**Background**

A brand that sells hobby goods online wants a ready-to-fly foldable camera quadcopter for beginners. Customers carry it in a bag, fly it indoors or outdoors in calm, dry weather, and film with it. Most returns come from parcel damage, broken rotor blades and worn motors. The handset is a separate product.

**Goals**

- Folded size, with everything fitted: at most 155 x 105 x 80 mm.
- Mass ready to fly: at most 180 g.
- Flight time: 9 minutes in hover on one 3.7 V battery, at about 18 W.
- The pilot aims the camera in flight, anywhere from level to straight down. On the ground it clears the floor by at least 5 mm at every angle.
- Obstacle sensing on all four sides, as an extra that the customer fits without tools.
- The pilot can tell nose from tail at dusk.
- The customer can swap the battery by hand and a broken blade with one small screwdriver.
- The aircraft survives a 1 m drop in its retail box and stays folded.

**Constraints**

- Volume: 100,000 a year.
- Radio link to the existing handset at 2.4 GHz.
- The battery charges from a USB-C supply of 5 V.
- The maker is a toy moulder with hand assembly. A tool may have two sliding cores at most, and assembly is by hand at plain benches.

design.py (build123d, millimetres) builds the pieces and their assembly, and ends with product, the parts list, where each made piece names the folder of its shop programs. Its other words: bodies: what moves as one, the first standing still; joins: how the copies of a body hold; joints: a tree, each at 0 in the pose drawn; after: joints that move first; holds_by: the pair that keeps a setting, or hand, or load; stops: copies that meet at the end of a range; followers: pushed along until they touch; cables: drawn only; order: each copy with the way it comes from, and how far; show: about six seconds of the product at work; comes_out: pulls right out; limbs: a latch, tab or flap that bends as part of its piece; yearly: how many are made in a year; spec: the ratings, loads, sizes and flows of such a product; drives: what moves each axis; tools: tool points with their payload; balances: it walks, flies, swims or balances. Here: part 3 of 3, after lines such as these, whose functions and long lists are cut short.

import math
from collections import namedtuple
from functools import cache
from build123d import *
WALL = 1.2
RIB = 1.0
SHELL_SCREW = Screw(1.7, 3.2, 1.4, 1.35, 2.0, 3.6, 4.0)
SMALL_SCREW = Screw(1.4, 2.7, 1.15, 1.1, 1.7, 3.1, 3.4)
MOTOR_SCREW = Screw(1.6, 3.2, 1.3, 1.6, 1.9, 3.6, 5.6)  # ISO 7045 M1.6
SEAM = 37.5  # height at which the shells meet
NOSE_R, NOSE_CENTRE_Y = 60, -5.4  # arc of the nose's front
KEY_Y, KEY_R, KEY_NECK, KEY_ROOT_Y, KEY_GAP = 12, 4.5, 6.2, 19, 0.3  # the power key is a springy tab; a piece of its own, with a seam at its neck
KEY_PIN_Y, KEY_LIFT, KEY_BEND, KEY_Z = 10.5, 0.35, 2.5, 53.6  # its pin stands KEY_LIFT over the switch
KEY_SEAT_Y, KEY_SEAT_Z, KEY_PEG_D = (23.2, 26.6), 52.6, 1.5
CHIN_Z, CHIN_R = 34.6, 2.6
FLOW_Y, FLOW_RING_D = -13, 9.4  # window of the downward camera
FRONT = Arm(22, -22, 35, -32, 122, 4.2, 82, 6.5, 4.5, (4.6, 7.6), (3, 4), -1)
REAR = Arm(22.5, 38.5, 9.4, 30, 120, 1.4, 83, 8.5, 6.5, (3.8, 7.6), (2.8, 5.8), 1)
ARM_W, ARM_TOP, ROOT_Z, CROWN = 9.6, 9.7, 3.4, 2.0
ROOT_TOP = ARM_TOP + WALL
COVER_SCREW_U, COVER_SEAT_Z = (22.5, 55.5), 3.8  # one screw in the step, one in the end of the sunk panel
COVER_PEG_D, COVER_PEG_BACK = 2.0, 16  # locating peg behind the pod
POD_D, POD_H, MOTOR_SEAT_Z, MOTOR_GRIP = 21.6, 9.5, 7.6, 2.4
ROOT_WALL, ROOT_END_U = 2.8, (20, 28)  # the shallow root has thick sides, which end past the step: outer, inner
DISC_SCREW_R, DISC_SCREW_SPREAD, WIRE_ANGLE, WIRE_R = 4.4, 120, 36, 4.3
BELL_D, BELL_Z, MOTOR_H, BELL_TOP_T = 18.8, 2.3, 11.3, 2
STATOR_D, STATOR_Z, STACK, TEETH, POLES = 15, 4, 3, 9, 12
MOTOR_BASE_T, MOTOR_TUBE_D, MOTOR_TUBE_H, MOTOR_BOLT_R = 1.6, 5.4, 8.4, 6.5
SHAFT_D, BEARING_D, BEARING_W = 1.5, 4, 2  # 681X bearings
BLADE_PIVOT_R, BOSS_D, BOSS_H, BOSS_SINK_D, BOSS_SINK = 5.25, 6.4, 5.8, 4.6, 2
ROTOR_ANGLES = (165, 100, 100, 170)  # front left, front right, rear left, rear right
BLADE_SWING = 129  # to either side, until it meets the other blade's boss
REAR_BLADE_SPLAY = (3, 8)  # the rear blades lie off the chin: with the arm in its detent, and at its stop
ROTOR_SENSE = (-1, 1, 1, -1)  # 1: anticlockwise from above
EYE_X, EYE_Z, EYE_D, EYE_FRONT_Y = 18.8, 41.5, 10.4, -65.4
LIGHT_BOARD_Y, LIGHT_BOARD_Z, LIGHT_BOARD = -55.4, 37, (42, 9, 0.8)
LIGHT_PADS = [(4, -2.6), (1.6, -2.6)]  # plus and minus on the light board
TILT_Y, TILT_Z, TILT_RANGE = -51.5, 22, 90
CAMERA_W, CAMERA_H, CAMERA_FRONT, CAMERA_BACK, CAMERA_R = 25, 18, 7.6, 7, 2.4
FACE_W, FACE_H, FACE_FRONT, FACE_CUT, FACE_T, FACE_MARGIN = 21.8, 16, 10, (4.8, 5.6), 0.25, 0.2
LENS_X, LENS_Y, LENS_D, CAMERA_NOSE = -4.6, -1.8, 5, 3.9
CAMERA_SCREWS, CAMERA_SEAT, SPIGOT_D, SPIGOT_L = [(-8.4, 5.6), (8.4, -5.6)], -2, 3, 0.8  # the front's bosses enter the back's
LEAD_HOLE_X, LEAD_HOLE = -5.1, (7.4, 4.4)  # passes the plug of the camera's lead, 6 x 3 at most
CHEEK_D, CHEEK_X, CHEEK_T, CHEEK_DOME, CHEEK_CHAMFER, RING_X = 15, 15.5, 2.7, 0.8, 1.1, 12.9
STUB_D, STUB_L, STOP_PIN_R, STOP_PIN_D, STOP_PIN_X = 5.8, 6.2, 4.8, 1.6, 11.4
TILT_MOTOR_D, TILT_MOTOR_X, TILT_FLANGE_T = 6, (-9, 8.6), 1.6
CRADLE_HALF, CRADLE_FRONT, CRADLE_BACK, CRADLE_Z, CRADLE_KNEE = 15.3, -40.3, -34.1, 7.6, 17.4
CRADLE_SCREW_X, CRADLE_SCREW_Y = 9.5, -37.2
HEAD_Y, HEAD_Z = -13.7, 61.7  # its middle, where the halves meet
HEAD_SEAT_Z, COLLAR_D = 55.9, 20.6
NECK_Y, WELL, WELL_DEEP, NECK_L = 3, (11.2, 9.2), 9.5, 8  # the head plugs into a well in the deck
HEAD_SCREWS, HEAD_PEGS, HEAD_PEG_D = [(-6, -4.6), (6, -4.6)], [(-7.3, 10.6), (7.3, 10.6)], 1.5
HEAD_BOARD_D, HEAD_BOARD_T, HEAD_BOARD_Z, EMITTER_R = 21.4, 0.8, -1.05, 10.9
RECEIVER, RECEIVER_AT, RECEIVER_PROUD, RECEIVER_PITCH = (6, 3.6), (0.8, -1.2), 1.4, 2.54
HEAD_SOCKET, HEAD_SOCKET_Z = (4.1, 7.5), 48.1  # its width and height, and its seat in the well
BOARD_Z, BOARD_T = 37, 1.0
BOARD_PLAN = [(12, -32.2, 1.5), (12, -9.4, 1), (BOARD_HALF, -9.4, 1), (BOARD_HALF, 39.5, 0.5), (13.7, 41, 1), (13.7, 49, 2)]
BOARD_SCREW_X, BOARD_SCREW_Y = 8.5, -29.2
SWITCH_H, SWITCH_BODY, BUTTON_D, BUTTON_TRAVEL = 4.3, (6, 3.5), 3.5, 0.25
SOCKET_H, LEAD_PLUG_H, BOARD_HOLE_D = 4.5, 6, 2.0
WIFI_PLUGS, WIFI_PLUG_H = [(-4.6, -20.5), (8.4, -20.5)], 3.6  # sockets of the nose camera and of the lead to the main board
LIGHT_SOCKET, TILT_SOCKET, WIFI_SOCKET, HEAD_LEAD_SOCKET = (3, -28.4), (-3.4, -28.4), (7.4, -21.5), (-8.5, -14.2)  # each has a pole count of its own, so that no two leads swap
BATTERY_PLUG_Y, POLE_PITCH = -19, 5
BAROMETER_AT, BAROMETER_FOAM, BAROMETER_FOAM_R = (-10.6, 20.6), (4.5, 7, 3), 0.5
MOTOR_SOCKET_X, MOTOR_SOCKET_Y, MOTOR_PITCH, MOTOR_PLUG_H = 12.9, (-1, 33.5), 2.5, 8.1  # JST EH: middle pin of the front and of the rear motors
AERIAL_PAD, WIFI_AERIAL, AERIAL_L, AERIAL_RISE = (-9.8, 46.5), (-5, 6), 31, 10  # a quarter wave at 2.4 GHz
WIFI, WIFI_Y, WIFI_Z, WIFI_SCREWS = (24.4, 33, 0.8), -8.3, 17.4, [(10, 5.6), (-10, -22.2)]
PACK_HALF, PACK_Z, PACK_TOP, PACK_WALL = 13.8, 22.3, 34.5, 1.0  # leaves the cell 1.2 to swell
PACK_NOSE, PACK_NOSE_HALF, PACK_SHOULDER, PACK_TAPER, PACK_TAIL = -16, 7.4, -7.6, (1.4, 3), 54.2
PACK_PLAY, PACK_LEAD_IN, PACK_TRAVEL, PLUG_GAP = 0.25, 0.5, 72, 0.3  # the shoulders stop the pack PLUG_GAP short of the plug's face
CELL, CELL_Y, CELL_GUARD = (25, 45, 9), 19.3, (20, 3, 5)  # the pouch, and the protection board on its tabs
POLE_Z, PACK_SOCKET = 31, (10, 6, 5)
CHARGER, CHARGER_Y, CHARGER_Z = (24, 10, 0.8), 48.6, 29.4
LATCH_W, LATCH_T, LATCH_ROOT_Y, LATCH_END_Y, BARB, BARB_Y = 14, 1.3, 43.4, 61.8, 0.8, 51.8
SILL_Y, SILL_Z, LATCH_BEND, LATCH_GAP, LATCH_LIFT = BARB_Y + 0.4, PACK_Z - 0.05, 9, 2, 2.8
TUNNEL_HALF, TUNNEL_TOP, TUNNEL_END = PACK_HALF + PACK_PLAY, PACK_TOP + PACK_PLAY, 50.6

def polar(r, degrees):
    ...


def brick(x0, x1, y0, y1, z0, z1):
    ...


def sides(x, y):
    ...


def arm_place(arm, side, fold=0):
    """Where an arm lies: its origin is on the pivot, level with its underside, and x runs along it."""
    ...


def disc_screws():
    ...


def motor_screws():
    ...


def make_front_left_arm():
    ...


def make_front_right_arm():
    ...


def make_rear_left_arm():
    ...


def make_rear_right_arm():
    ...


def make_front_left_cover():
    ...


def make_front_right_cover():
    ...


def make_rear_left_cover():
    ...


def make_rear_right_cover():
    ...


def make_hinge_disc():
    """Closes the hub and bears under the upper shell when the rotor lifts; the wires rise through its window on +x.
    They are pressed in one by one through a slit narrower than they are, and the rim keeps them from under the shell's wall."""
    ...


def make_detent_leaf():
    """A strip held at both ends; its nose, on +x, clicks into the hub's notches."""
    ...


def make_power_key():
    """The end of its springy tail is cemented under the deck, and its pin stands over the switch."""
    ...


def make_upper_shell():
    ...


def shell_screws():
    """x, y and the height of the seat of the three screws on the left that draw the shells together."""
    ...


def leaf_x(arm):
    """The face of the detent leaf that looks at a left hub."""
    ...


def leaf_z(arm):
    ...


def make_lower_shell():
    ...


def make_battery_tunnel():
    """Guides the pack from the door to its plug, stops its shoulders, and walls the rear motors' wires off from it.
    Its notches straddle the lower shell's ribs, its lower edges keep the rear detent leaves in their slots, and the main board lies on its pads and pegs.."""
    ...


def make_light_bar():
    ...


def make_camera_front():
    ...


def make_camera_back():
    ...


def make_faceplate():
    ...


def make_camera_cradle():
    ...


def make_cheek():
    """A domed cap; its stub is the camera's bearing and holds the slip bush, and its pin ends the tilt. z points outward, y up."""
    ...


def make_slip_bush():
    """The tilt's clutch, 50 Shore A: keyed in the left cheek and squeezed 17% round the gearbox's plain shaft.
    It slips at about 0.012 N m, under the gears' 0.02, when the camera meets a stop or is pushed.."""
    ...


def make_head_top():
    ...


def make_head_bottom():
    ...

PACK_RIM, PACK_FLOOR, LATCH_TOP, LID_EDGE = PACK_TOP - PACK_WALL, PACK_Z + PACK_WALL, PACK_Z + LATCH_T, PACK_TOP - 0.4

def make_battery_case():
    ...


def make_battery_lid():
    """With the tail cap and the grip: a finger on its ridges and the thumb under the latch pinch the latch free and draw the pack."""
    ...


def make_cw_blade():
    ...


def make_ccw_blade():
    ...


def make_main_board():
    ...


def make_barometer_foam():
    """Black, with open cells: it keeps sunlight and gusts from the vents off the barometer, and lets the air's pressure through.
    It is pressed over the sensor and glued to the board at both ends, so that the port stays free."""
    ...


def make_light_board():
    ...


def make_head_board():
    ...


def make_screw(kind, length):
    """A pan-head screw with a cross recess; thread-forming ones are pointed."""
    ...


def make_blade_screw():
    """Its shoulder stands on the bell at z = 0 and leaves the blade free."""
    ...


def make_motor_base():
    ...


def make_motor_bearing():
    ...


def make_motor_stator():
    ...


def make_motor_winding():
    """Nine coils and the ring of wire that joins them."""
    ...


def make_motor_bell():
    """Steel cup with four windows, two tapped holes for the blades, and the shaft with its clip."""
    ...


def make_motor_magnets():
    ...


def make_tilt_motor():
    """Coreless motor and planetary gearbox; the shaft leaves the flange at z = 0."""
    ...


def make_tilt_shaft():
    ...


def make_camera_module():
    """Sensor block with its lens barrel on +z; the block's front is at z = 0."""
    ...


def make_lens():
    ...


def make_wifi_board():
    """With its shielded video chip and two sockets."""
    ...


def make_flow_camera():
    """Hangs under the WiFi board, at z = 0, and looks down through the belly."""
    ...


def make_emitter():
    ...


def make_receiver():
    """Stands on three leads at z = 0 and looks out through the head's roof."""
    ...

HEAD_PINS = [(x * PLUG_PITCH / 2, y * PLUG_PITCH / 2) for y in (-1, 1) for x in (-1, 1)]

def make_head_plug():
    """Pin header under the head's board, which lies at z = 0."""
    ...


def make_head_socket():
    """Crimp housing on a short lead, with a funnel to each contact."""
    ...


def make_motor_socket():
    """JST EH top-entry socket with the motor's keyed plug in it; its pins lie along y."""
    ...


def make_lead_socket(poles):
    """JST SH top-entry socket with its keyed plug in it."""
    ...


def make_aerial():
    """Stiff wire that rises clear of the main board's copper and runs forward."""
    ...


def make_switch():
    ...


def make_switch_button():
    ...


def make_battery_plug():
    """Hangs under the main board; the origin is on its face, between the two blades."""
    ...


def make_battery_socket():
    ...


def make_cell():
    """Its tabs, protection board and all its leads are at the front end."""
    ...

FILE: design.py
def make_charger():
    """With its USB-C socket toward +x."""
    w, d, t = CHARGER
    with BuildPart() as charger:
        add([brick(-w / 2, w / 2, -d / 2, d / 2, 0, t), brick(-8, -3, -2, 2, t, t + 1.4)])
        with BuildSketch(Plane.YZ.offset(PACK_HALF - 0.3)):
            with Locations((0, t + 1.55)):
                SlotOverall(8.94, 3.2)
        extrude(amount=-7.3)
        with BuildSketch(Plane.YZ.offset(PACK_HALF - 0.3)):
            with Locations((0, t + 1.55)):
                SlotOverall(8.34, 2.56)
                Rectangle(6.7, 0.7, mode=Mode.SUBTRACT)
        extrude(amount=-6.2, mode=Mode.SUBTRACT)
    return charger.part


# ================================================================ where things lie
ARMS = [("front left", FRONT, 1), ("front right", FRONT, -1), ("rear left", REAR, 1), ("rear right", REAR, -1)]
FLIP = Rot(180, 0, 0)
CAMERA = Location((0, TILT_Y, TILT_Z), (90, 0, 0))
HEAD = Pos(0, HEAD_Y, HEAD_Z)
ON_BOARD = BOARD_Z + BOARD_T


def on_arm(k, x=0, y=0, z=0):
    """A place on arm k; y counts toward the side that its beam is set off to."""
    _, arm, side = ARMS[k]
    return arm_place(arm, side) * Pos(x, arm.hand * side * y, z)


def motor_place(k):
    return on_arm(k, ARMS[k][1].length, ARMS[k][1].offset, MOTOR_SEAT_Z)


def rotor_place(k):
    return Location(motor_place(k).position, (0, 0, ROTOR_ANGLES[k]))


def blade_place(k, n):
    return rotor_place(k) * Rot(0, 0, 180 * n) * Pos(BLADE_PIVOT_R, 0, MOTOR_H)


def disc_place(k):
    return on_arm(k, z=ARM_TOP) * Rot(0, 0, ARMS[k][1].hand * ARMS[k][2] * WIRE_ANGLE)


def leaf_place(k):
    _, arm, side = ARMS[k]
    return Location((side * leaf_x(arm), arm.y, leaf_z(arm)), (0, 0, 90 - 90 * side))


def cheek_place(side):
    return Plane((side * CHEEK_X, TILT_Y, TILT_Z), x_dir=(0, side, 0), z_dir=(side, 0, 0)).location


if __name__ == "__main__":
    four = range(4)
    motor_base, bearing, stator, winding, bell, magnets = make_motor_base(), make_motor_bearing(), make_motor_stator(), make_motor_winding(), make_motor_bell(), make_motor_magnets()
    cw_blade, ccw_blade, blade_screw, disc, leaf, cheek = make_cw_blade(), make_ccw_blade(), make_blade_screw(), make_hinge_disc(), make_detent_leaf(), make_cheek()
    pivot_screw, shell_screw, board_screw = make_screw(SHELL_SCREW, 15), make_screw(SHELL_SCREW, 6), make_screw(SHELL_SCREW, 5)
    long_screw, short_screw, motor_screw = make_screw(SMALL_SCREW, 6), make_screw(SMALL_SCREW, 4), make_screw(MOTOR_SCREW, 4)
    disc_screw, emitter = make_screw(SMALL_SCREW, 5), make_emitter()
    motor_socket = make_motor_socket()
    tilt_drive = cheek_place(1) * Pos(0, 0, TILT_MOTOR_X[1] - CHEEK_X)
    nose_camera = CAMERA * Pos(LENS_X, LENS_Y, CAMERA_FRONT - WALL - 0.1)
    assembly = Compound(children=[
        make_lower_shell(),  # Lower shell-1
        make_upper_shell(),  # Upper shell-1
        make_power_key(),  # Power key-1
        make_battery_tunnel(),  # Battery tunnel-1
        *[Pos(*at, z) * FLIP * pivot_screw for x, y, z in shell_screws()[:2] for at in sides(x, y)],  # Pivot screw
        *[Pos(*at, z) * FLIP * shell_screw for x, y, z in shell_screws()[2:] for at in sides(x, y)],  # Shell screw
        *[Pos(*at, CHIN_Z + WALL) * shell_screw for at in sides(CRADLE_SCREW_X, CRADLE_SCREW_Y)],  # Shell screw
        on_arm(0) * make_front_left_arm(),  # Front left arm-1
        on_arm(1) * make_front_right_arm(),  # Front right arm-1
        on_arm(2) * make_rear_left_arm(),  # Rear left arm-1
        on_arm(3) * make_rear_right_arm(),  # Rear right arm-1
        on_arm(0) * make_front_left_cover(),  # Front left cover-1
        on_arm(1) * make_front_right_cover(),  # Front right cover-1
        on_arm(2) * make_rear_left_cover(),  # Rear left cover-1
        on_arm(3) * make_rear_right_cover(),  # Rear right cover-1
        *[on_arm(k, u, ARMS[k][1].offset, COVER_SEAT_Z) * FLIP * long_screw for k in four for u in COVER_SCREW_U],  # Cover screw
        *[disc_place(k) * disc for k in four],  # Hinge disc
        *[on_arm(k, x, y, ROOT_TOP) * disc_screw for k in four for x, y in disc_screws()],  # Disc screw
        *[leaf_place(k) * leaf for k in four],  # Detent leaf
        *[motor_place(k) * motor_base for k in four],  # Motor base
        *[motor_place(k) * Pos(0, 0, z) * bearing for k in four for z in (0.6, MOTOR_TUBE_H - BEARING_W)],  # Motor bearing
        *[motor_place(k) * stator for k in four],  # Motor stator
        *[motor_place(k) * winding for k in four],  # Motor winding
        *[rotor_place(k) * bell for k in four],  # Motor bell
        *[rotor_place(k) * magnets for k in four],  # Motor magnets
        *[motor_place(k) * Pos(x, y, -MOTOR_GRIP) * FLIP * motor_screw for k in four for x, y in motor_screws()],  # Motor screw
        *[blade_place(k, n) * cw_blade for k in four if ROTOR_SENSE[k] < 0 for n in (0, 1)],  # Clockwise blade
        *[blade_place(k, n) * ccw_blade for k in four if ROTOR_SENSE[k] > 0 for n in (0, 1)],  # Anticlockwise blade
        *[blade_place(k, n) * blade_screw for k in four for n in (0, 1)],  # Blade screw
        Location((0, NOSE_CENTRE_Y, EYE_Z), (90, 0, 0)) * make_light_bar(),  # Light bar-1
        Location((0, LIGHT_BOARD_Y, LIGHT_BOARD_Z + LIGHT_BOARD[1] / 2), (90, 0, 0)) * make_light_board(),  # Light board-1
        make_camera_cradle(),  # Camera cradle-1
        *[cheek_place(side) * cheek for side in (1, -1)],  # Cheek

        cheek_place(1) * Pos(0, 0, -STUB_L) * make_slip_bush(),  # Slip bush-1
        CAMERA * make_camera_front(),  # Camera front-1
        CAMERA * make_camera_back(),  # Camera back-1
        CAMERA * Pos(0, 0, FACE_FRONT) * make_faceplate(),  # Faceplate-1
        *[CAMERA * Pos(x, y, CAMERA_SEAT) * FLIP * long_screw for x, y in CAMERA_SCREWS],  # Camera screw
        nose_camera * make_camera_module(),  # Nose camera-1
        nose_camera * Pos(0, 0, CAMERA_NOSE - 0.7) * make_lens(),  # Lens-1
        tilt_drive * make_tilt_motor(),  # Tilt motor-1
        tilt_drive * make_tilt_shaft(),  # Tilt shaft-1
        Pos(0, WIFI_Y, WIFI_Z) * make_wifi_board(),  # WiFi board-1
        Pos(0, FLOW_Y, WIFI_Z) * make_flow_camera(),  # Belly camera-1
        *[Pos(x, y, WIFI_Z + WIFI[2]) * short_screw for x, y in WIFI_SCREWS],  # WiFi screw
        Pos(0, 0, BOARD_Z) * make_main_board(),  # Main board-1
        *[Pos(*at, ON_BOARD) * board_screw for at in sides(BOARD_SCREW_X, BOARD_SCREW_Y)],  # Board screw
        Pos(0, KEY_PIN_Y, ON_BOARD) * make_switch(),  # Power switch-1
        Pos(0, KEY_PIN_Y, ON_BOARD) * make_switch_button(),  # Switch button-1
        Pos(0, HEAD_Y + NECK_Y, HEAD_SOCKET_Z) * make_head_socket(),  # Head socket-1
        Pos(*TILT_SOCKET, ON_BOARD) * make_lead_socket(2),  # Two-pole socket-1
        Pos(*LIGHT_SOCKET, ON_BOARD) * make_lead_socket(3),  # Three-pole socket-1
        Location((*WIFI_SOCKET, ON_BOARD), (0, 0, 90)) * make_lead_socket(4),  # Four-pole socket-1
        Location((*HEAD_LEAD_SOCKET, ON_BOARD), (0, 0, 90)) * make_lead_socket(5),  # Five-pole socket-1
        *[Location((side * MOTOR_SOCKET_X, MOTOR_SOCKET_Y[arm is REAR], ON_BOARD), (0, 0, 90 - 90 * side)) * motor_socket for _, arm, side in ARMS],  # Motor socket
        Pos(*AERIAL_PAD, ON_BOARD) * make_aerial(),  # Aerial-1
        Pos(*BAROMETER_AT, ON_BOARD) * make_barometer_foam(),  # Barometer foam-1
        Pos(0, PACK_NOSE - PLUG_GAP, POLE_Z) * make_battery_plug(),  # Battery plug-1
        HEAD * make_head_bottom(),  # Head bottom-1
        HEAD * make_head_top(),  # Head top-1
        HEAD * Pos(0, 0, HEAD_BOARD_Z) * make_head_board(),  # Head board-1
        *[HEAD * Rot(0, 0, 90 * k) * Location((0, -EMITTER_R, 0), (90, 0, 0)) * emitter for k in four],  # Emitter
        HEAD * Pos(*RECEIVER_AT, HEAD_BOARD_Z + HEAD_BOARD_T) * make_receiver(),  # Receiver-1
        HEAD * Pos(0, NECK_Y, HEAD_BOARD_Z) * make_head_plug(),  # Head plug-1
        *[HEAD * Pos(x, y, HEAD_BOARD_Z - 1.4) * FLIP * long_screw for x, y in HEAD_SCREWS],  # Head screw
        make_battery_case(),  # Battery case-1
        make_battery_lid(),  # Battery lid-1
        Pos(0, CELL_Y, PACK_FLOOR) * make_cell(),  # Cell-1
        Pos(0, CHARGER_Y, CHARGER_Z) * make_charger(),  # Charger-1
        Pos(0, PACK_NOSE + PACK_WALL + 0.05, POLE_Z) * make_battery_socket(),  # Battery socket-1
    ])


# ================================================================ the product
def point(place):
    return [round(v, 3) for v in place.position]


def moulded(name, material="ABS", finish="#2b2b2d plastic", **more):
    return {name: {"folder": name.lower().replace(" ", "_"), "material": material, "finish": finish, **more}}


def bought(name, what, material, finish, grams, **more):
    return {name: {"bought": what, "material": material, "finish": finish, "grams": grams, **more}}


def tapped(spots, z0, z1):
    return [{"male": False, "d": MOTOR_SCREW.d, "pitch": 0.35, "from": [x, y, z0], "to": [x, y, z1]} for x, y in spots]


def copies(piece, k, each):
    """The copies of a piece that arm k has."""
    return [f"{piece}-{each * k + n + 1}" for n in range(each)]


def blade_name(k, n):
    return f"{'Anticlockwise' if ROTOR_SENSE[k] > 0 else 'Clockwise'} blade-{2 * ROTOR_SENSE[:k].count(ROTOR_SENSE[k]) + n + 1}"


def folded_blades(k, at_stop=False):
    """Joint values that lay rotor k's blades back along its arm."""
    name, arm, side = ARMS[k]
    along = arm.open if side > 0 else 180 - arm.open
    turn = (along + 90 - ROTOR_ANGLES[k]) * ROTOR_SENSE[k] % 360
    splay = -side * REAR_BLADE_SPLAY[at_stop] * (arm is REAR)
    return {f"{name} rotor": turn, f"{name} blade 1": 90 + splay, f"{name} blade 2": splay - 90}


def lead(d, finish, *points):
    """A cable through (body, point) or (body, point, direction); where no direction is given, it follows its neighbours."""
    at = [Vector(p[1]) for p in points]
    through = []
    for k, p in enumerate(points):
        way = Vector(p[2]) if len(p) > 2 else sum(((b - a).normalized() for a, b in zip(at[max(k - 1, 0):k + 1], at[max(k - 1, 0) + 1:k + 2])), Vector())
        through.append([p[0], [round(v, 2) for v in at[k]], [round(v, 3) for v in way.normalized()]])
    return {"d": d, "finish": finish, "through": through}


UP, DOWN, FORE, AFT = (0, 0, 1), (0, 0, -1), (0, -1, 0), (0, 1, 0)


def phase_wire(k, n):
    """Wire n (-1, 0, 1) of motor k: from its winding along the arm, up through the hinge disc and to its plug, with slack for the fold."""
    name, arm, side = ARMS[k]
    body, wall_side, z = f"{name} arm", arm.offset + 2.2, 7.1 + n * 0.9
    on = lambda x, y, z: point(on_arm(k, x, y, z))
    inward = Vector(on(-1, 0, 0)) - Vector(on(0, 0, 0))
    window = Vector(*polar(WIRE_R, WIRE_ANGLE - 14 * n))
    way = [(body, on(arm.length - 4.9, arm.offset + 0.95 * n, MOTOR_SEAT_Z + STATOR_Z - 1.3), DOWN), (body, on(arm.length - 8.8, arm.offset + 0.6 + 0.5 * n, z - 0.3)),
           (body, on(arm.length - COVER_PEG_BACK, wall_side + 0.6, z), inward), *((body, on(u, wall_side, z), inward) for u in COVER_SCREW_U[::-1]),
           (body, on(ROOT_END_U[0] - 0.2, arm.offset + 1.2, z)), (body, on(window.X + 3.6, window.Y + 2.4, z - 0.3)), (body, on(window.X, window.Y, ROOT_TOP - 0.4), UP)]
    plug = (side * MOTOR_SOCKET_X, MOTOR_SOCKET_Y[arm is REAR] + n * MOTOR_PITCH, ON_BOARD + MOTOR_PLUG_H)
    if arm is FRONT:  # its slack lies in a bow under the deck
        way += [("frame", (side * 19.4, -27.4 + n, 49.2)), ("frame", (side * 10, -28.5 + n, 51)), ("frame", (side * (5.5 + n), -24, 51)), ("frame", (side * (11.4 + n), -9, 50), AFT)]
    else:  # its slack lies in a loop in the knuckle's dome; then up between the battery's tunnel and the shell's wall
        riser = side * (TUNNEL_HALF + RIB + 0.7)
        way += [("frame", (side * (24 + 0.8 * n), 46, 23.6)), ("frame", (side * 20, 48.8 + 0.8 * n, 24 + 0.6 * n)), ("frame", (side * 16.6, 45.5, 25 + n)), ("frame", (riser, 41 + n, 29.6), UP), ("frame", (riser, 41 + n, 44.5), UP),
                ("frame", (side * 13.4, (41 + n + plug[1]) / 2, 49.2 - 0.4 * n))]
    return lead(0.8, ("black rubber", "red rubber", "yellow rubber")[n], *way, ("frame", plug, DOWN))


def into_plug(x, y):
    """The end of a wire that comes from the nose and arches down into a plug on the main board."""
    return [("frame", (x, y - 3.6, PLUG_TOP + 3.6), AFT), ("frame", (x, y, PLUG_TOP), DOWN)]


def camera_lead():
    """From the sensor under the tilt motor, out of the housing's back and in a loop through the cradle to the WiFi board."""
    sensor, (x, y) = TILT_Y - CAMERA_FRONT + WALL + 3.1, WIFI_PLUGS[0]
    return lead(1.0, "black rubber", ("camera", (LENS_X, sensor, TILT_Z - 4.6), AFT), ("camera", (LENS_X, TILT_Y - 1, TILT_Z - 4.6), AFT),
                ("camera", (LEAD_HOLE_X, TILT_Y + CAMERA_BACK - 1, TILT_Z - 1), (0, 1, 0.3)), ("frame", (x - 0.8, CRADLE_BACK - 1, CHIN_Z - 2), AFT),
                ("frame", (x, y - 4.5, TILT_Z + 6)), ("frame", (x, y, WIFI_TOP), DOWN))


def tilt_wire(n):
    """n is -0.5 or 0.5: from the motor through the housing's back and the chin to its plug."""
    x, up = LEAD_HOLE_X + n, TILT_SOCKET[0] + n
    return lead(0.5, POLES_RUBBER[n > 0], ("camera", (x, TILT_Y + TILT_MOTOR_D / 2, TILT_Z + 0.7), AFT), ("camera", (x, TILT_Y + CAMERA_BACK - 0.6, TILT_Z + 0.7), AFT),
                ("frame", (up, CRADLE_SCREW_Y, SEAM), UP), *into_plug(up, TILT_SOCKET[1]))


def light_wire(n):
    x, y = LIGHT_PADS[n < 0]
    return lead(0.6, POLES_RUBBER[n > 0], ("frame", (x, LIGHT_BOARD_Y, LIGHT_BOARD_Z + LIGHT_BOARD[1] / 2 + y), AFT), *into_plug(LIGHT_SOCKET[0] + 0.5 + n, LIGHT_SOCKET[1]))


def video_wire(n):
    """Supply and serial link, from the WiFi board round the main board's edge."""
    (x0, y0), (x1, y1), edge = WIFI_PLUGS[1], WIFI_SOCKET, BOARD_PLAN[0][0] + 0.6
    return lead(0.6, CORES_RUBBER[n], *(("frame", (x, y + n - 1.5, z), way) for x, y, z, way in (
        (x0, y0, WIFI_TOP, UP), (edge, y1, BOARD_Z - 3, UP), (edge, y1, PLUG_TOP, UP), ((edge + x1) / 2, y1, PLUG_TOP + (edge - x1) / 2, (-1, 0, 0)), (x1, y1, PLUG_TOP, DOWN))))


def head_wire(n):
    """From the socket in the deck's well to the main board, in a loop that lets the upper shell be held aside while it is plugged."""
    (x0, y0), (x1, y1), y, off = HEAD_PINS[n], HEAD_LEAD_SOCKET, HEAD_Y + NECK_Y, 0.7 * (n - 1.5)
    return lead(0.6, CORES_RUBBER[n], *(("frame", at, way) for at, way in (
        ((x0, y + y0, HEAD_SOCKET_Z), DOWN), ((off, y - 5, PLUG_TOP - 1), FORE), ((off, y - 12, PLUG_TOP + 2), FORE), ((x1 / 2, y - 16 - off, PLUG_TOP + 5), (-1, 0, 0)),
        ((x1 - off / 2, y - 11, PLUG_TOP + 4), AFT), ((x1, y1 + n - 2, PLUG_TOP), DOWN))))


def wifi_aerial():
    """A soft wire that runs aft between the battery's rails."""
    (x, y), z = WIFI_AERIAL, WIFI_Z + WIFI[2]
    return lead(0.6, "grey rubber", ("frame", (x, y, z), UP), ("frame", (x, y + 3, z + 3), AFT), ("frame", (x, y + AERIAL_L - 1.7, z + 3), AFT))


def cell_wire(x):
    """From the protection board forward and up to the socket."""
    y, z = CELL_Y - CELL[1] / 2 - CELL_GUARD[1], POLE_Z - PACK_SOCKET[2] / 2
    return lead(1.6, POLES_RUBBER[x > 0], ("battery", (x, y, z - 3.7), FORE), ("battery", (x, y - 3.7, z), UP))


def charge_wire(n):
    """Minus, thermistor or plus: from the protection board along the cell's round lower edge, past the bulkhead and up to the charger."""
    front, back = CELL_Y - CELL[1] / 2, CELL_Y + CELL[1] / 2
    x, z = ((-11.7, 0.3), (-12.38, 0.32), (-12.38, 0.95))[n]
    return lead(0.6, ("black rubber", "white rubber", "red rubber")[n], *(("battery", at, way) for at, way in (
        ((-CELL_GUARD[0] / 2, front - 2.2, PACK_FLOOR + 0.6 + 0.6 * n), (-1, 0, 0)), ((x, front, PACK_FLOOR + z), AFT), ((x, back, PACK_FLOOR + z), AFT),
        ((-10.6, CHARGER_Y - n - 1, CHARGER_Z), UP))))


POLES_RUBBER = ("black rubber", "red rubber")
CORES_RUBBER = ("red rubber", "black rubber", "yellow rubber", "white rubber")
MOTOR = "brushless outrunner motor 1503, 2750 KV, 0.40 ohm, 3.7 V, 3.5 A, with two ball bearings"
TILT = "planetary gear motor 6 x 17.6 mm, coreless, 3 V, 700:1, 0.02 N m, plain steel shaft"
SWITCH = "momentary key for boards, 6 mm square, 1.6 N, travel 0.25"
VIDEO = "WiFi video unit 3.7 V 1.2 W, with nose camera and optical flow camera"
BOARD_SOCKETS = ["Two-pole socket-1", "Three-pole socket-1", "Four-pole socket-1", "Five-pole socket-1", *copies("Motor socket", 0, 4)]
PLUG_TOP = ON_BOARD + LEAD_PLUG_H
WIFI_TOP = WIFI_Z + WIFI_PLUG_H
FOLDED = [folded_blades(k) for k in range(4)]
REAR_FOLDED = {**FOLDED[2], **FOLDED[3], "rear left fold": REAR.fold, "rear right fold": REAR.fold}

product = {
    "name": "Folding camera quadcopter",
    "yearly": 100000,
    "pieces": {
        **moulded("Lower shell"), **moulded("Upper shell"), **moulded("Power key"),
        **{k: v for name, _, _ in ARMS for piece in ("arm", "cover") for k, v in moulded(f"{name.capitalize()} {piece}").items()},
        **moulded("Hinge disc", "acetal (POM)"), **moulded("Detent leaf", "acetal (POM)", "white plastic", flexible=True),
        **moulded("Clockwise blade", "PP"), **moulded("Anticlockwise blade", "PP"),
        **moulded("Light bar", "PC", "#9fdcff plastic"),
        **moulded("Camera cradle"), **moulded("Cheek"), **moulded("Camera front"), **moulded("Camera back"),
        **moulded("Head bottom"), **moulded("Head top"), **moulded("Battery case"), **moulded("Battery lid"), **moulded("Battery tunnel"),
        **moulded("Slip bush", "rubber NBR", "black rubber"),
        "Faceplate": {"folder": "faceplate", "material": "PET", "finish": "#4a4a4e plastic"},
        "Barometer foam": {"folder": "barometer_foam", "material": "foam", "finish": "black foam"},
        **{f"{name} board": {"folder": f"{name.lower()}_board", "material": "FR4", "finish": "green plastic"} for name in ("Main", "Light", "Head")},
        **{name: {"bought": f"TAPPING {size}", "finish": "blackened steel"} for name, size in (
            ("Pivot screw", "1.7x15"), ("Shell screw", "1.7x6"), ("Board screw", "1.7x5"), ("Cover screw", "1.4x6"), ("Head screw", "1.4x6"),
            ("Disc screw", "1.4x5"), ("Camera screw", "1.4x6"), ("WiFi screw", "1.4x4"))},
        "Motor screw": {"bought": "ISO7045 M1.6x4", "finish": "blackened steel"},  # with a dry nylon patch, which ABS bears; driven to 0.025 N m, 15 MPa under the head
        **bought("Blade screw", "propeller shoulder screw M1.6, class 8.8, shoulder 2.2 x 4, with locking patch", "steel", "blackened steel", 0.23,
                 threads=[{"male": True, "d": MOTOR_SCREW.d, "pitch": 0.35, "from": [0, 0, 0], "to": [0, 0, 0.2 - BELL_TOP_T]}]),
        **bought("Motor base", MOTOR, "aluminium", "black anodised", 0.7, threads=tapped(motor_screws(), 0, MOTOR_BASE_T)),
        **bought("Motor bearing", MOTOR, "steel", "steel", 0.12), **bought("Motor stator", MOTOR, "electrical steel", "steel", 1.6), **bought("Motor winding", MOTOR, "copper", "copper", 1.1),
        **bought("Motor bell", MOTOR, "aluminium and steel", "aluminium", 2.4, threads=tapped(sides(BLADE_PIVOT_R, 0), MOTOR_H, MOTOR_H - BELL_TOP_T)),
        **bought("Motor magnets", MOTOR, "NdFeB", "nickel", 1.0),
        **bought("Tilt motor", TILT, "steel and acetal", "steel", 1.2), **bought("Tilt shaft", TILT, "steel", "steel", 0.15),
        **bought("WiFi board", VIDEO, "FR4", "blue plastic", 2.6), **bought("Belly camera", VIDEO, "plastic", "black plastic", 0.4),
        **bought("Nose camera", "camera module 8 x 8, f/2.5, 108 degrees, 3.3 V", "plastic", "black plastic", 0.5),
        **bought("Lens", "camera module 8 x 8, f/2.5, 108 degrees, 3.3 V", "glass", "#c9b458 plastic", 0.01),
        **bought("Power switch", SWITCH, "plastic", "black plastic", 0.18), **bought("Switch button", SWITCH, "plastic", "black plastic", 0.02),
        **bought("Head socket", "crimp socket 4-pole, 2 x 2, pitch 2.0", "plastic", "black plastic", 0.15), **bought("Head plug", "pin header 4-pole, 2 x 2, pitch 2.0", "plastic and brass", "brass", 0.15),
        **bought("Two-pole socket", "JST SH socket 2-pole with plug, 1 A", "plastic", "white plastic", 0.08),
        **bought("Three-pole socket", "JST SH socket 3-pole with plug, 1 A", "plastic", "white plastic", 0.1),
        **bought("Four-pole socket", "JST SH socket 4-pole with plug, 1 A", "plastic", "white plastic", 0.12),
        **bought("Five-pole socket", "JST SH socket 5-pole with plug, 1 A", "plastic", "white plastic", 0.14),
        **bought("Motor socket", "JST EH socket 3-pole with plug, 3 A", "plastic", "white plastic", 0.35),
        **bought("Aerial", "wire aerial 2.4 GHz, 0.6 x 31", "copper", "copper", 0.08),
        **bought("Battery plug", "blade plug 2-pole, pitch 5, 15 A", "plastic and brass", "black plastic", 0.6),
        **bought("Battery socket", "blade socket 2-pole, pitch 5, 15 A", "plastic and brass", "black plastic", 0.4),
        **bought("Emitter", "infrared LED 3 mm, 940 nm, 1.3 V 0.03 W", "epoxy", "#20202c plastic", 0.1), **bought("Receiver", "infrared receiver 38 kHz, 3.3 V, top view, 6 x 3.6, three leads at 2.54", "epoxy", "black plastic", 0.2),
        **bought("Cell", "lithium polymer pouch cell 902545, 3.7 V, 1000 mAh, 20 C, with protection board and thermistor", "lithium polymer", "aluminium", 18),
        **bought("Charger", "USB-C charger module for one lithium cell, 5 V 0.5 A", "FR4", "blue plastic", 1.0),
    },
    "bodies": {
        "frame": ["Lower shell-1"],
        **{f"{name} arm": [f"{name.capitalize()} arm-1", f"{name.capitalize()} cover-1", *(c for piece, each in (
            ("Cover screw", 2), ("Hinge disc", 1), ("Disc screw", 2), ("Motor base", 1), ("Motor bearing", 2), ("Motor stator", 1), ("Motor winding", 1), ("Motor screw", 3))
            for c in copies(piece, k, each))] for k, (name, _, _) in enumerate(ARMS)},
        **{f"{name} bell": [*copies("Motor bell", k, 1), *copies("Motor magnets", k, 1), *copies("Blade screw", k, 2)] for k, (name, _, _) in enumerate(ARMS)},
        **{f"{name} wing {n + 1}": [blade_name(k, n)] for k, (name, _, _) in enumerate(ARMS) for n in (0, 1)},
        "camera": ["Camera front-1", "Camera back-1", "Faceplate-1", "Camera screw-1", "Camera screw-2", "Nose camera-1", "Lens-1", "Tilt motor-1"],
        "button": ["Switch button-1"],
        "battery": ["Battery case-1", "Battery lid-1", "Cell-1", "Charger-1", "Battery socket-1"],
    },
    "joins": [
        ["Cheek-1", "Camera cradle-1", "glue"], ["Cheek-2", "Camera cradle-1", "glue"], ["Faceplate-1", "Camera front-1", "glue"], ["Nose camera-1", "Camera front-1", "glue"],
        *([part, "Main board-1", "solder"] for part in ("Power switch-1", *BOARD_SOCKETS, "Aerial-1", "Battery plug-1")),
        *([part, "Head board-1", "solder"] for part in (*copies("Emitter", 0, 4), "Receiver-1", "Head plug-1")),
        ["Head bottom-1", "Upper shell-1", "snap"], ["Power key-1", "Upper shell-1", "glue"], ["Head socket-1", "Upper shell-1", "glue"], ["Barometer foam-1", "Main board-1", "glue"],
        ["Slip bush-1", "Cheek-1", "press"], ["Tilt shaft-1", "Slip bush-1", "press"],
        ["Battery lid-1", "Battery case-1", "glue"],  # solvent cement on rim and tongues
        ["Cell-1", "Battery case-1", "glue"], ["Battery socket-1", "Battery case-1", "glue"], ["Charger-1", "Battery case-1", "glue"],
    ],
    "joints": [
        *({"name": f"{name} fold", "type": "hinge", "on": "frame", "moves": f"{name} arm", "at": point(on_arm(k, z=(ROOT_Z + ROOT_TOP) / 2)), "axis": [0, 0, -arm.hand * side],
           "range": [0, arm.fold + arm.over], "after": {**folded_blades(k, True), **(REAR_FOLDED if arm is FRONT else {})}, "holds_by": [f"Detent leaf-{k + 1}", f"{name.capitalize()} arm-1"]}
          for k, (name, arm, side) in enumerate(ARMS)),
        *({"name": f"{name} rotor", "type": "hinge", "on": f"{name} arm", "moves": f"{name} bell", "at": point(motor_place(k) * Pos(0, 0, MOTOR_TUBE_H / 2)), "axis": [0, 0, ROTOR_SENSE[k]]}
          for k, (name, _, _) in enumerate(ARMS)),
        # The blades swing freely, and their own spin holds them out
        *({"name": f"{name} blade {n + 1}", "type": "hinge", "on": f"{name} bell", "moves": f"{name} wing {n + 1}", "at": point(blade_place(k, n) * Pos(0, 0, 2)), "axis": [0, 0, 1],
           "range": [-BLADE_SWING, BLADE_SWING], "holds_by": "load"}
          for k, (name, _, _) in enumerate(ARMS) for n in (0, 1)),
        {"name": "camera tilt", "type": "hinge", "on": "frame", "moves": "camera", "at": [0, TILT_Y, TILT_Z], "axis": [1, 0, 0], "range": [0, TILT_RANGE]},
        {"name": "battery slide", "type": "slide", "on": "frame", "moves": "battery", "at": [0, CELL_Y, POLE_Z], "axis": [0, 1, 0], "range": [0, PACK_TRAVEL], "comes_out": True,
         "after": {"battery latch": LATCH_BEND}, "holds_by": ["Battery case-1", "Lower shell-1"]},
        {"name": "power switch", "type": "slide", "on": "frame", "moves": "button", "at": [0, KEY_PIN_Y, ON_BOARD + SWITCH_BODY[1]], "axis": DOWN, "range": [0, BUTTON_TRAVEL]},
    ],
    "followers": [{"joint": "power switch", "between": ["Switch button-1", "power key"], "toward": -1}],
    "limbs": [
        {"name": "battery latch", "of": "Battery case-1", "box": [[-LATCH_W / 2 - 0.4, LATCH_ROOT_Y + 0.2, PACK_Z - 2], [LATCH_W / 2 + 0.4, LATCH_END_Y + 1, LATCH_TOP + 0.5]],
         "at": [0, LATCH_ROOT_Y, PACK_Z + LATCH_T / 2], "axis": [1, 0, 0], "range": [0, LATCH_BEND]},
        # The range is that of the nominal sizes; a finger bends the key on until the switch bottoms
        {"name": "power key", "of": "Power key-1", "box": [[-KEY_R - 1, KEY_Y - KEY_R - 1, ON_BOARD], [KEY_R + 1, KEY_SEAT_Y[0] - 0.1, HEAD_SEAT_Z]],
         "at": [0, KEY_SEAT_Y[0] - 0.1, KEY_SEAT_Z - WALL / 2], "axis": [1, 0, 0], "range": [0, KEY_BEND]},
    ],
    "stops": [
        *({"joint": f"{name} fold", "at": 0, "between": [f"{name.capitalize()} arm-1", "Upper shell-1" if arm is FRONT else "Lower shell-1"]} for name, arm, _ in ARMS),
        # Pushed past the folded detent, the front pods land on the tail and the rear pods on the cheeks.
        *({"joint": f"{name} fold", "at": arm.fold + arm.over, "between": [f"{name.capitalize()} arm-1", "Upper shell-1" if arm is FRONT else f"Cheek-{k - 1}"]} for k, (name, arm, _) in enumerate(ARMS)),
        {"joint": "battery slide", "at": 0, "between": ["Battery case-1", "Battery tunnel-1"]},
        {"joint": "camera tilt", "at": 0, "between": ["Camera front-1", "Cheek-1"]}, {"joint": "camera tilt", "at": TILT_RANGE, "between": ["Camera back-1", "Cheek-1"]},
    ],
    # 2750 rpm/V gives 3.5 mN m per ampere and 10,200 rpm unloaded at 3.7 V: 2 A rated, and 3.5 A peak, at which the drivers chop the current.
    # A rotor lifts 38 g at 6,100 rpm and 3.8 mN m. Winding, wires, bridge and shunt have 0.52 ohm, so full throttle at 3.7 V is 7,700 rpm, 1.75 A and 60 g
    # (1.5 times the weight in all), and 50 g at 3.3 V. The front pair carries 54% of the weight: 43 g each, at 6,500 rpm, 1.25 A and 3.0 V.
    "drives": [
        *({"joint": f"{name} rotor", "by": [f"Motor stator-{k + 1}", f"Motor bell-{k + 1}"], "rated": 0.007, "peak": 0.012, "speed": 61200, "brake": False} for k, (name, _, _) in enumerate(ARMS)),
        {"joint": "camera tilt", "by": ["Tilt shaft-1", "Tilt motor-1"], "rated": 0.01, "peak": 0.02, "speed": 90, "brake": False},
    ],
    "tools": [{"on": "Nose camera-1", "at": point(CAMERA * Pos(LENS_X, LENS_Y, FACE_FRONT)), "payload_kg": 0}],
    "balances": True,
    # Rails. VBAT: the cell, 3.7 V, through battery socket and plug to the main switch, two transistors that the power key turns on and the controller holds on.
    #        VSW: all that lies behind that switch; 5 A in hover, 7.5 A at full throttle and 14.7 A at most, with all four drivers at their limit.
    #        +3V0: regulator on the main board, fed from VBAT and enabled by VSW, 0.15 A.
    # Rotor motors: one driver chip, three half bridges and a 20 milliohm shunt each (VSW); the chip's comparator ends each pulse at 3.5 A (2.9 A rms in a wire),
    #        and it starts at 1 A until the blades have swung out. Three 26 AWG wires through arm and hub to motor sockets 1 to 4. No brakes or encoders.
    # Tilt motor: H-bridge on the main board (VSW, 0.3 A at most through a series resistor), twin lead to the two-pole socket. No encoder,
    #        and at either stop the slip bush gives.
    # Lights: transistor on the main board (VSW, 70 mA on a full cell), twin lead from the three-pole socket.
    # WiFi board and both cameras: VSW, 0.35 A, and a serial link, by the four-core lead from the four-pole socket; the nose camera has its own lead to that board.
    # Obstacle head: +3V0, ground, pulse and echo, from the five-pole socket to the socket in the deck. Its chip sends each burst to the next emitter, so an echo tells the side.
    # Inertial sensor, barometer and radio are on the main board.
    # Stop: there is no stop button; the controller cuts the bridges on the handset's command, on stall and on tilt, and the main switch when the key is held.
    "cables": [
        *(phase_wire(k, n) for k in range(4) for n in (-1, 0, 1)),
        camera_lead(), *(wire(n) for wire in (tilt_wire, light_wire) for n in (-0.5, 0.5)), *(wire(n) for wire in (video_wire, head_wire) for n in range(4)),
        wifi_aerial(),
        *(cell_wire(x) for x, _ in sides(POLE_PITCH / 2, 0)), *(charge_wire(n) for n in range(3)),
    ],
    "order": [
        {"put": ["Lower shell-1"]},
        {"put": ["WiFi board-1", "Belly camera-1"], "from": UP, "travel": 40}, {"put": copies("WiFi screw", 0, 2), "from": UP, "travel": 40},
        {"put": copies("Detent leaf", 0, 4), "from": UP, "travel": 30},
        {"group": "camera", "steps": [
            {"put": ["Camera front-1"]}, {"put": ["Faceplate-1"], "from": FORE, "travel": 10}, {"put": ["Nose camera-1", "Lens-1"], "from": AFT, "travel": 20},
            {"put": ["Tilt motor-1", "Tilt shaft-1"], "from": AFT, "travel": 15}, {"put": ["Camera back-1"], "from": AFT, "travel": 15}, {"put": copies("Camera screw", 0, 2), "from": AFT, "travel": 15}]},
        {"group": "left cheek", "steps": [{"put": ["Cheek-1"]}, {"put": ["Slip bush-1"], "from": [-1, 0, 0], "travel": 6}]},
        {"group": "cradle", "steps": [
            {"put": ["Camera cradle-1"]}, {"put": ["@camera"], "from": FORE, "travel": 30}, {"put": ["@left cheek"], "from": [1, 0, 0], "travel": 12}, {"put": ["Cheek-2"], "from": [-1, 0, 0], "travel": 12}]},
        {"put": ["@cradle"], "from": DOWN, "travel": 35}, {"put": ["Shell screw-3", "Shell screw-4"], "from": UP, "travel": 20},
        *(step for k, (name, _, _) in enumerate(ARMS) for step in (
            {"group": f"{name} arm", "steps": [
                {"put": [f"{name.capitalize()} arm-1"]},
                {"put": [c for piece, each in (("base", 1), ("bearing", 2), ("stator", 1), ("winding", 1), ("bell", 1), ("magnets", 1)) for c in copies(f"Motor {piece}", k, each)], "from": UP, "travel": 15},
                {"put": copies("Motor screw", k, 3), "from": DOWN, "travel": 45}, {"put": [f"{name.capitalize()} cover-1"], "from": UP, "travel": 20},
                {"put": copies("Cover screw", k, 2), "from": DOWN, "travel": 15}, {"put": copies("Hinge disc", k, 1), "from": UP, "travel": 10}, {"put": copies("Disc screw", k, 2), "from": UP, "travel": 12}]},
            {"put": [f"@{name} arm"], "from": UP, "travel": 45})),
        {"put": ["Battery tunnel-1"], "from": UP, "travel": 40},
        {"group": "main board", "steps": [
            {"put": ["Main board-1"]}, {"put": ["Power switch-1", "Switch button-1", *BOARD_SOCKETS, "Aerial-1"], "from": UP, "travel": 10},
            {"put": ["Battery plug-1"], "from": DOWN, "travel": 10}, {"put": ["Barometer foam-1"], "from": UP, "travel": 10}]},
        {"put": ["@main board"], "from": UP, "travel": 25}, {"put": copies("Board screw", 0, 2), "from": UP, "travel": 15},
        {"put": ["Light board-1"], "from": UP, "travel": 15}, {"put": ["Light bar-1"], "from": UP, "travel": 15},
        {"group": "upper shell", "steps": [{"put": ["Upper shell-1"]}, {"put": ["Power key-1"], "from": DOWN, "travel": 40}, {"put": ["Head socket-1"], "from": UP, "travel": 12}]},
        {"put": ["@upper shell"], "from": UP, "travel": 40}, {"put": [*copies("Pivot screw", 0, 4), "Shell screw-1", "Shell screw-2"], "from": DOWN, "travel": 45},
        {"put": [blade_name(k, n) for k in range(4) for n in (0, 1)], "from": UP, "travel": 12}, {"put": copies("Blade screw", 0, 8), "from": UP, "travel": 12},
        {"group": "head board", "steps": [
            {"put": ["Head board-1"]}, {"put": copies("Emitter", 0, 4), "from": UP, "travel": 10}, {"put": ["Head plug-1"], "from": DOWN, "travel": 10}]},
        {"group": "head", "steps": [
            {"put": ["Head top-1"]}, {"put": ["@head board"], "from": DOWN, "travel": 15}, {"put": ["Receiver-1"], "from": UP, "travel": 15},
            {"put": ["Head bottom-1"], "from": DOWN, "travel": 30}, {"put": copies("Head screw", 0, 2), "from": DOWN, "travel": 25}]},
        {"put": ["@head"], "from": UP, "travel": 25},
        {"group": "battery", "steps": [
            {"put": ["Battery case-1"]}, {"put": ["Cell-1", "Charger-1", "Battery socket-1"], "from": UP, "travel": 15}, {"put": ["Battery lid-1"], "from": UP, "travel": 15}]},
        {"put": ["@battery"], "from": AFT, "travel": 80},
    ],
    "show": [
        {"move": {"power key": KEY_BEND}, "seconds": 0.2},
        {"move": {"power key": 0}, "light": True, "seconds": 0.2},
        {"move": {**{f"{name} rotor": 1080 for name, _, _ in ARMS}, "camera tilt": TILT_RANGE}, "seconds": 1.8, "steady": True},
        {"move": {**{f"{name} rotor": 1800 + FOLDED[k][f"{name} rotor"] for k, (name, _, _) in enumerate(ARMS)}, "camera tilt": 0}, "seconds": 1.5, "steady": True},
        {"move": {joint: value for pose in FOLDED for joint, value in pose.items() if "blade" in joint}, "seconds": 0.7},
        {"move": {"rear left fold": REAR.fold, "rear right fold": REAR.fold}, "seconds": 1},
        {"move": {"front left fold": FRONT.fold, "front right fold": FRONT.fold}, "seconds": 1},
    ],
    "spec": {"grams": 141, "volts": 3.7, "watts": 18, "run_hours": 0.15},
}
